**Hand-over after visit: tapered bushing for belt and chain drives**

The customer supplies spare parts to plants with many belt and chain drives. They stock one range of pulleys and sprockets with size SD seats and need a QD tapered bushing with keyway to fix them to 1 7/16 in shafts. They will take 5,000 a year. It is a shelf item bought on price, so keep it cheap, but it must fit first time.

**It must fit**
- Hub: seat tapers 1 in 16 on the diameter, 31.75 mm from face to face. The mouth is given as 55.35 mm, though nobody has measured one.
- Hub holes: three plain and three tapped 1/4-20 UNC, each set evenly spaced on a 68.26 mm circle. The angle between the sets is not on their sheet. Hub makers set 12.2 N m per screw.
- Shaft: 1 7/16 in, up to 0.076 mm undersize, with a keyseat for a 3/8 in square key to ANSI B17.1.

**It must do**
- Carry 565 N m, the rating of the hubs.
- Run at 3,600 rpm on two-pole motors.
- Add no more than 0.05 mm run-out to the wheel.
- Bolt up from either side of the wheel, and come off again with hand tools, no hammer or puller.
- Work on level shafts and on a few upright ones.

**Limits, without screws**
- 90 mm across, to clear the belts on small pulleys.
- 50 mm along the shaft.
- 0.75 kg, since they post six to a 5 kg parcel.

**Surroundings:** indoors under a guard, dusty, sometimes damp; months in a box before use.

**Maker:** a general shop that casts and machines metal. It buys stock cutters only, and there is no labour for fitting by hand beyond deburring.

# The design

### What the screws and the taper do to the joint

The hub fixes the taper and the screws, so the forces follow.

- Screw pull: 12.2 N m / (0.2 × 6.35 mm) = 9.6 kN each, 28.8 kN for three. On 20.5 mm² of thread that is 468 MPa, 80% of the proof stress of a grade 5 screw (586 MPa).
- Wedge force: the half angle is 1.79°, slope 0.031. With friction of 0.12, the cone bears 28.8 / (0.031 + 0.12) = 190 kN.
- Cone torque: 0.12 × 190 kN × 27.3 mm = about 620 N m, against 565 asked.
- Bore torque: at most 0.12 × 190 kN × 18.3 mm = 417 N m. Friction alone cannot hold the shaft, so the key has real work to do.
- Release: the friction angle is near 7°, so the cone locks itself. Pushing it out takes about 190 × (0.12 − 0.031) = 17 kN, within what three screws can give.

Friction of 0.12 is an estimate. It assumes a dry joint: at 0.05, as with oil, the wedge force would rise to about 355 kN and could burst the hub.

### Letting an iron sleeve close on the shaft

The bore is 36.56 mm, 0.045 mm over the shaft, so the bushing slides on by hand. It must then shrink by that much, or by 0.14 mm when bore and shaft are both at their limits.

| Way to let it close | Result |
|---|---|
| Slots in the barrel only, flange left whole | The flange stays a closed ring, so the bore cannot grip along its 14.3 mm |
| One slit through the keyway | The slit closes by π × 0.045 = 0.14 mm, but the key has only 0.03 mm of side play, so the keyway pinches it |
| **One slit opposite the keyway, through flange and barrel** | The thinner wall over the keyway bends and both sides close alike |

The slit is 1.8 mm wide, a stock saw. The worst case closes it by π × 0.14 = 0.44 mm, so it never shuts.

### Keeping the hub off the flange

If the hub touches the flange, the screws clamp the flange and the cone gets no more pressure. The cone therefore measures 55.35 mm at 6.4 mm from the flange, where the hub's mouth first touches. Tightening draws the hub on by an estimated 1.0 to 1.5 mm and leaves about 5 mm. At the worst limits I estimate 3 mm.

A straight neck, 55.55 mm across and 3.2 mm long, sets the cone off the flange. If a cone of the same large end started at the flange, the gap would drop to about 2 mm. The R 0.8 root fillet lies well inside the gap.

### How long the barrel should be

| Barrel | Overall | Seat used | Cone pressure |
|---|---|---|---|
| Fills the seat, 37.3 mm | 51.6 mm, over the limit | 31.75 mm | 35 MPa |
| To the 50 mm limit, 35.7 mm | 50 mm | 30 mm | 37 MPa |
| **28.6 mm** | 42.9 mm | 23 mm | 48 MPa |

Cone torque depends on the wedge force, not on length, so a longer barrel carries no more there. The short one saves about 60 g of iron against the 50 mm version. The price is a more concentrated load on the hub, with nearly 9 mm of its seat unused.

### A flange that bolts up from both sides

Three 7.1 mm plain holes and three tapped 1/4-20 holes alternate at 60° on the 68.26 mm circle. Screws come through the hub into the flange's threads, or through the flange into the hub's. Keyway and slit each lie midway between two holes. The plain holes leave 0.37 mm round the screw, because they shift as the slit closes.

- **Diameter 81.5 mm.** A 1/4 in lock washer, about 12.4 mm across, reaches 40.3 mm from the axis. The flat face ends at 40.45 mm, so a centred washer sits fully on it.
- **Thickness 14.3 mm.** Screws 1 7/8 in long reach about 9 mm into the flange, and 11.3 mm if the gap falls to 3 mm. Their tips stay below the outer face; an 11 mm flange would let them stand out by 0.3 mm at that gap.
- **Bending.** 9.6 kN at 6.35 mm from the neck gives 61 N m. Shared over a third of the neck's circumference (58 mm), that is about 31 MPa.

Filling the room allowed, 90 mm across and 50 mm long, would bring the mass to about 0.82 kg, over the limit.

### The key, and the screw over it

The keyway is 9.555 mm wide and about 5.0 mm deep at its sides. Its floor clears the key by 0.28 mm, so the bore closes on the shaft and not on the key. Corners of R 0.2 fit inside that play and clear a sharp-edged key.

If the key took all the torque, 565 N m / 18.3 mm = 30.9 kN would press on 42.3 × 4.7 mm of flank: 155 MPa, half the iron's yield of about 310 MPa. This needs a key as long as the bushing.

A set screw over the key holds the bushing during fitting. It needs a radial hole and thread, in a set-up that nothing else uses. Without it, bushing and wheel could slide down an upright shaft onto the fitter's hands, so the flange has this screw at the price of that set-up. It is 1/4-20 × 1/2 in, halfway through the flange's thickness, and ends nearly 6 mm below the rim.

At 4 N m it presses on the key with 4 N m / (0.2 × 6.35 mm) = 3.15 kN. Friction of 0.12 then holds about 380 N, enough for the bushing and a wheel of some 38 kg. This is an estimate, and a trial must show whether it bears the wheel's weight too. The screw has to be slackened once the cone grips and set again after the last tightening, or it holds the bore off the shaft.

### Iron, and the order of cuts

| Piece | Count | Material | Form and finish |
|---|---|---|---|
| Bushing | 1 | ductile iron | sand-cast, turned, drilled and tapped, broached, slit, phosphated dark grey |
| Hex cap screw 1/4-20 × 1 7/8 in, full thread | 3 | grade 5 steel | bought, packed loose |
| Split lock washer 1/4 in | 3 | spring steel | bought, packed loose |
| Socket set screw 1/4-20 × 1/2 in, cup point | 1 | alloy steel | bought, packed loose |

Ductile iron casts well and bends at the keyway, where grey iron could crack. Steel bar loses on waste: an 85 mm bar cut 46 mm long weighs 2.05 kg for a 0.65 kg part. At 5,000 a year a sand pattern pays.

1. **Casting.** Cored bore, two to a mould, 1 to 2° of draft, 2 to 2.5 mm of stock and R 4 at the flange root.
2. **First turning,** held on the barrel: outer face and rim.
3. **Second turning,** held on the rim: cone, neck, inner face and bore in one chucking. This is what holds run-out to 0.03 mm.
4. **Six flange holes** drilled and tapped in one set-up, all parallel to the axis, with stock drills and tap. The part is then turned over to countersink the plain holes' second mouths.
5. **Keyway** with a stock push broach, straight through. The set screw's hole is then drilled and tapped from the rim into the keyway, in a set-up of its own.
6. **Slit last,** because the body springs once it is cut. Diameters are gauged before.
7. **Deburr and phosphate.** The coat is only microns thick, so fits and threads survive.

### Fitting it to a drive

Clean all faces and leave them dry. Lay the key in the shaft, slide the bushing on, tighten the set screw to 4 N m and push the hub over the cone, plain holes facing tapped ones. If the flange is to face the shaft's end, the hub goes on first. Start three screws with washers. Ease the set screw to align the wheel, which is propped if the shaft is upright, and tighten it again. Tighten the three in turn until the cone grips, slacken the set screw, then go on in turn to 12.2 N m. Check that a gap remains and set the set screw again to 4 N m. For removal, prop the wheel on an upright shaft; the same three screws go into the spare threads as jacks, and the set screw is slackened last. This works only once the flange's holes are placed so that the tips meet solid metal, which the model doesn't ensure yet.

### Check against the brief

| Target | Verdict |
|---|---|
| 565 N m | To be tested: about 620 N m at the cone by estimate; the key alone can carry the shaft side |
| 3,600 rpm | Met: rim speed 15 m/s, against the 33 m/s usual for cast iron wheels; the slit's unbalance pulls with under 30 N, a thousandth of the screws' 28.8 kN |
| Run-out 0.05 mm | 0.03 mm before slitting; to be tested when mounted |
| 90 mm across | Met: 81.5 mm |
| 50 mm along the shaft | Met: 42.9 mm |
| 0.75 kg | Met: 0.65 kg |
| SD hub | Taper and bolt circle met; mouth diameter to be checked on a real hub, since it sets the gap |
| Shaft up to 0.076 mm undersize | To be tested: the slit stays open, and about 3 mm of gap remains if the hub's mouth is 55.35 mm; a mouth 0.2 mm wider would use up the gap |
| Bolts up from either side | Met: the screws reach about 9 mm into the flange's threads, or about 27 mm into the hub's |
| Off with hand tools | Missed until a real hub is measured: the jacking screws need solid metal opposite. If the hub's two sets of holes stand 60° apart, the tips meet holes instead. Before release, measure that angle on a real hub and, where they do, turn the flange's two sets equally in opposite directions until the tips land on solid metal, which keeps keyway and slit midway between holes. The model does not have this turn yet: its two sets alternate at 60° |
| Level shafts | Met: the set screw, set again after the last tightening, clamps the key so that it can't walk out |
| Upright shafts | To be tested: the set screw holds about 380 N by estimate, enough for the bushing and a wheel of some 38 kg. Prop the wheel until a trial has borne this out, also for the moment when the screw is slackened |
| Dust, damp, months in a box | To be tested: phosphate is a thin guard, and rusted or dust-packed jacking threads need a tap run through. The packing must gain a dry rust guard, such as a VCI bag, since oil would spoil the joint; none is specified yet |
| Stock cutters, no hand fitting | Met: stock drills, tap, 3/8 in broach and 1.8 mm saw; only deburring is done by hand |
| Cheap | Not costed: the maker has to price 5,000 a year before release, with the set screw's set-up shown apart |

design.py (build123d, millimetres) builds the pieces and their assembly, and ends with product, the parts list, where each made piece names the folder of its shop programs. Its other words: bodies: what moves as one, the first standing still; order: each copy with the way it comes from, and how far; stands: false if it is held, hung or bolted down; mounted: what a wall, door or bench holds; part_of: the larger machine; yearly: how many are made in a year; spec: the ratings, loads, sizes and flows of such a product; tolerances: datums, sizes and fits that matter, by piece.

FILE: design.py
"""QD tapered bushing with keyway: size SD cone, 1 7/16 in bore."""
from math import sqrt

from build123d import *


FLANGE_D = 81.5
FLANGE_T = 14.3
LENGTH = 42.9
SLIT_W = 1.8
EDGE = 0.3  # chamfer on the rim and on the bore's mouths
TIP_CHAMFER = 0.5  # leads the cone into the hub
ROOT_R = 0.8  # fillet under the flange, clear of the tightened hub

# Hub side: QD size SD, which shares cone and bolt circle with SDS
CONE_D = 55.55  # large end, under the flange
NECK_L = 3.2  # straight from flange to cone, so that a gap stays when the hub is drawn on
TAPER = 1 / 16  # on the diameter
BOLT_CIRCLE = 68.26
SCREWS = 3
THREAD_D, THREAD_PITCH = 6.35, 1.27  # 1/4-20 UNC, ASME B1.1
CLEAR_D = 7.1  # normal clearance for 1/4 in, ASME B18.2.8: the holes shift as the slit closes
CLEAR_SINK_D = 7.6  # 90 degree mouths on both faces
THREAD_SINK_D = 6.6  # on the inner face, where the screws come in from the hub
CLEAR_ANGLE, THREAD_ANGLE = 30, 90  # first hole of each set, from the keyway

# Shaft side: 1 7/16 in shaft with a 3/8 in square key, ANSI B17.1
SHAFT_D = 23 / 16 * IN
BORE_D = SHAFT_D + 0.045  # middle of F8: slides on a full-size shaft after slitting and coating
KEY_W = 9.555  # the standard allows 9.525 to 9.576
KEY_PLAY = 0.25  # over the key, so that the bore closes on the shaft and not on the key
KEY_R = 0.2  # within the least play, so it clears a key with sharp corners

# Limits, plus or minus, before the slit is cut
CONE_TOL, BORE_TOL, KEY_TOL, FLOOR_TOL = 0.023, 0.02, 0.02, 0.05
RUNOUT = 0.03  # in all, cone to bore
GAUGE_Z = 6.4  # from the inner flange face to the hub's mouth, before the screws draw it on
TAPER_TOL, TAPER_SPAN = 0.01, 20  # on the diameter, over that length

RATED_TORQUE = 565_000  # N mm
SCREW_PULL = 9600  # N, each screw at 12.2 N m: 80% of the proof load of grade 5

BARREL_L = LENGTH - FLANGE_T
TIP_D = CONE_D - TAPER * (BARREL_L - NECK_L)
GAUGE_D = CONE_D - TAPER * (GAUGE_Z - NECK_L)
KEY_FLOOR = sqrt(BORE_D**2 - KEY_W**2) / 2 + KEY_W / 2 + KEY_PLAY  # from the axis
KEY_FLANK = (BORE_D / 2 + KEY_FLOOR) / 2  # middle of the driving flank
AXIS_Z = FLANGE_D / 2
CLEAR_HOLES = PolarLocations(BOLT_CIRCLE / 2, SCREWS, CLEAR_ANGLE).local_locations
TAPPED_HOLES = PolarLocations(BOLT_CIRCLE / 2, SCREWS, THREAD_ANGLE).local_locations


def make_bushing():
    """Axis along z, outer flange face on z = 0, keyway toward +x, slit toward -x."""
    with BuildPart() as bushing:
        # Flange and tapered barrel
        with BuildSketch(Plane.XZ) as section:
            Polygon((BORE_D / 2, 0), (FLANGE_D / 2, 0), (FLANGE_D / 2, FLANGE_T),
                    (CONE_D / 2, FLANGE_T), (CONE_D / 2, FLANGE_T + NECK_L),
                    (TIP_D / 2, LENGTH), (BORE_D / 2, LENGTH), align=None)
            bore, tip, root, rim = range(4)  # corners, from the axis outward
            chamfer(section.vertices().group_by(Axis.X)[rim], EDGE)
            fillet(section.vertices().group_by(Axis.X)[root].sort_by_distance((0, 0))[0], ROOT_R)
            chamfer(section.vertices().group_by(Axis.X)[tip], TIP_CHAMFER)
            chamfer(section.vertices().group_by(Axis.X)[bore], EDGE)
        revolve(axis=Axis.Z)

        # Plain holes
        with Locations(CLEAR_HOLES), Locations(Rot(X=180), Pos(Z=FLANGE_T)):
            CounterSinkHole(CLEAR_D / 2, CLEAR_SINK_D / 2, FLANGE_T, counter_sink_angle=90)

        # Tapped holes
        with Locations(TAPPED_HOLES), Locations(Pos(Z=FLANGE_T)):
            CounterSinkHole(THREAD_D / 2, THREAD_SINK_D / 2, FLANGE_T, counter_sink_angle=90)

        # Keyway
        with BuildSketch():
            RectangleRounded(KEY_FLOOR, KEY_W, KEY_R, align=(Align.MIN, Align.CENTER))
        extrude(amount=LENGTH, mode=Mode.SUBTRACT)

        # Tapped hole for the set screw over the key, from the keyway out through the rim
        with BuildSketch(Plane.YZ):
            with Locations((0, FLANGE_T / 2)):
                Circle(THREAD_D / 2)
        extrude(amount=FLANGE_D, mode=Mode.SUBTRACT)

        # Slit through flange and barrel, which lets the bore close on the shaft
        with BuildSketch():
            Rectangle(FLANGE_D, SLIT_W, align=(Align.MAX, Align.CENTER))
        extrude(amount=LENGTH, mode=Mode.SUBTRACT)
    return bushing.part


ON_SHAFT = Location(Plane((0, 0, AXIS_Z), x_dir=(0, 1, 0), z_dir=(1, 0, 0)))

if __name__ == "__main__":
    assembly = Compound(children=[
        ON_SHAFT * make_bushing(),  # Bushing-1
    ])

product = {
    "name": "QD tapered bushing with keyway",
    "yearly": 5000,  # of this size and bore
    "pieces": {"Bushing": {"folder": "bushing", "material": "ductile iron", "finish": "dark grey phosphate"}},
    "bodies": {"bushing": ["Bushing-1"]},
    "order": [{"put": ["Bushing-1"]}],
    "part_of": "belt or chain drive",
    "stands": False,
    "mounted": ["Bushing-1"],
    "tolerances": {"Bushing": {  # gauged before the slit is cut
        "general": "ISO 2768-mK",
        # Inner flange face and bore, which are turned in one chucking with the cone
        "datums": [[BOLT_CIRCLE / 2, 0, FLANGE_T], [0, BORE_D / 2, LENGTH / 2]],
        "features": [{"at": [0, 0, LENGTH / 2], "d": BORE_D, "size": [-BORE_TOL, BORE_TOL], "ra": 1.6},
                     {"at": [0, GAUGE_D / 2, FLANGE_T + GAUGE_Z], "size": [-CONE_TOL, CONE_TOL], "position": RUNOUT,
                      "ra": 1.6, "taper": f"{TAPER * TAPER_SPAN} +-{TAPER_TOL} in {TAPER_SPAN}"},
                     {"at": [0, CONE_D / 2, FLANGE_T + NECK_L / 2], "size": "js9"},
                     *[{"at": [KEY_FLANK, side * KEY_W / 2, LENGTH / 2], "place": KEY_TOL / 2} for side in (1, -1)],
                     {"at": [KEY_FLOOR, 0, LENGTH / 2], "place": FLOOR_TOL},
                     *[{"at": [hole.position.X, hole.position.Y, FLANGE_T / 2], "position": 0.2}
                       for hole in CLEAR_HOLES + TAPPED_HOLES]]}},
    "spec": {
        "size": [LENGTH, FLANGE_D, FLANGE_D],
        "grams": 650,
        "rpm": 3600,  # two-pole motor
        # Bought, packed loose and fitted with the hub
        "packed_with": [[SCREWS, "hex cap screw 1/4-20 UNC x 1 7/8 in, full thread, SAE J429 grade 5"],
                        [SCREWS, "split lock washer 1/4 in, ASME B18.21.1"],
                        [1, "socket set screw 1/4-20 UNC x 1/2 in, cup point, ASME B18.3"]],
        "mates": [["Bushing-1", "QD bush SD"],
                  ["Bushing-1", "QD bush SDS"],  # for cone and bolt circle only; the barrel is longer than an SDS hub
                  ["Bushing-1", "1/4-20"], ["Bushing-1", f"PCD {BOLT_CIRCLE}"],
                  ["Bushing-1", "ANSI B17.1 bore 1 7/16 in with 3/8 in keyway"]],
        # Screws of a reverse mount, and the rated torque on the key alone, though friction shares it
        "loads": [*[{"on": "Bushing-1", "newtons": SCREW_PULL, "way": [1, 0, 0], "at": list((ON_SHAFT * hole).position)}
                    for hole in CLEAR_HOLES],
                  {"on": "Bushing-1", "newtons": round(RATED_TORQUE / (BORE_D / 2)), "way": [0, 0, 1],
                   "at": [LENGTH / 2, KEY_FLANK, AXIS_Z + KEY_W / 2]}],
    },
}
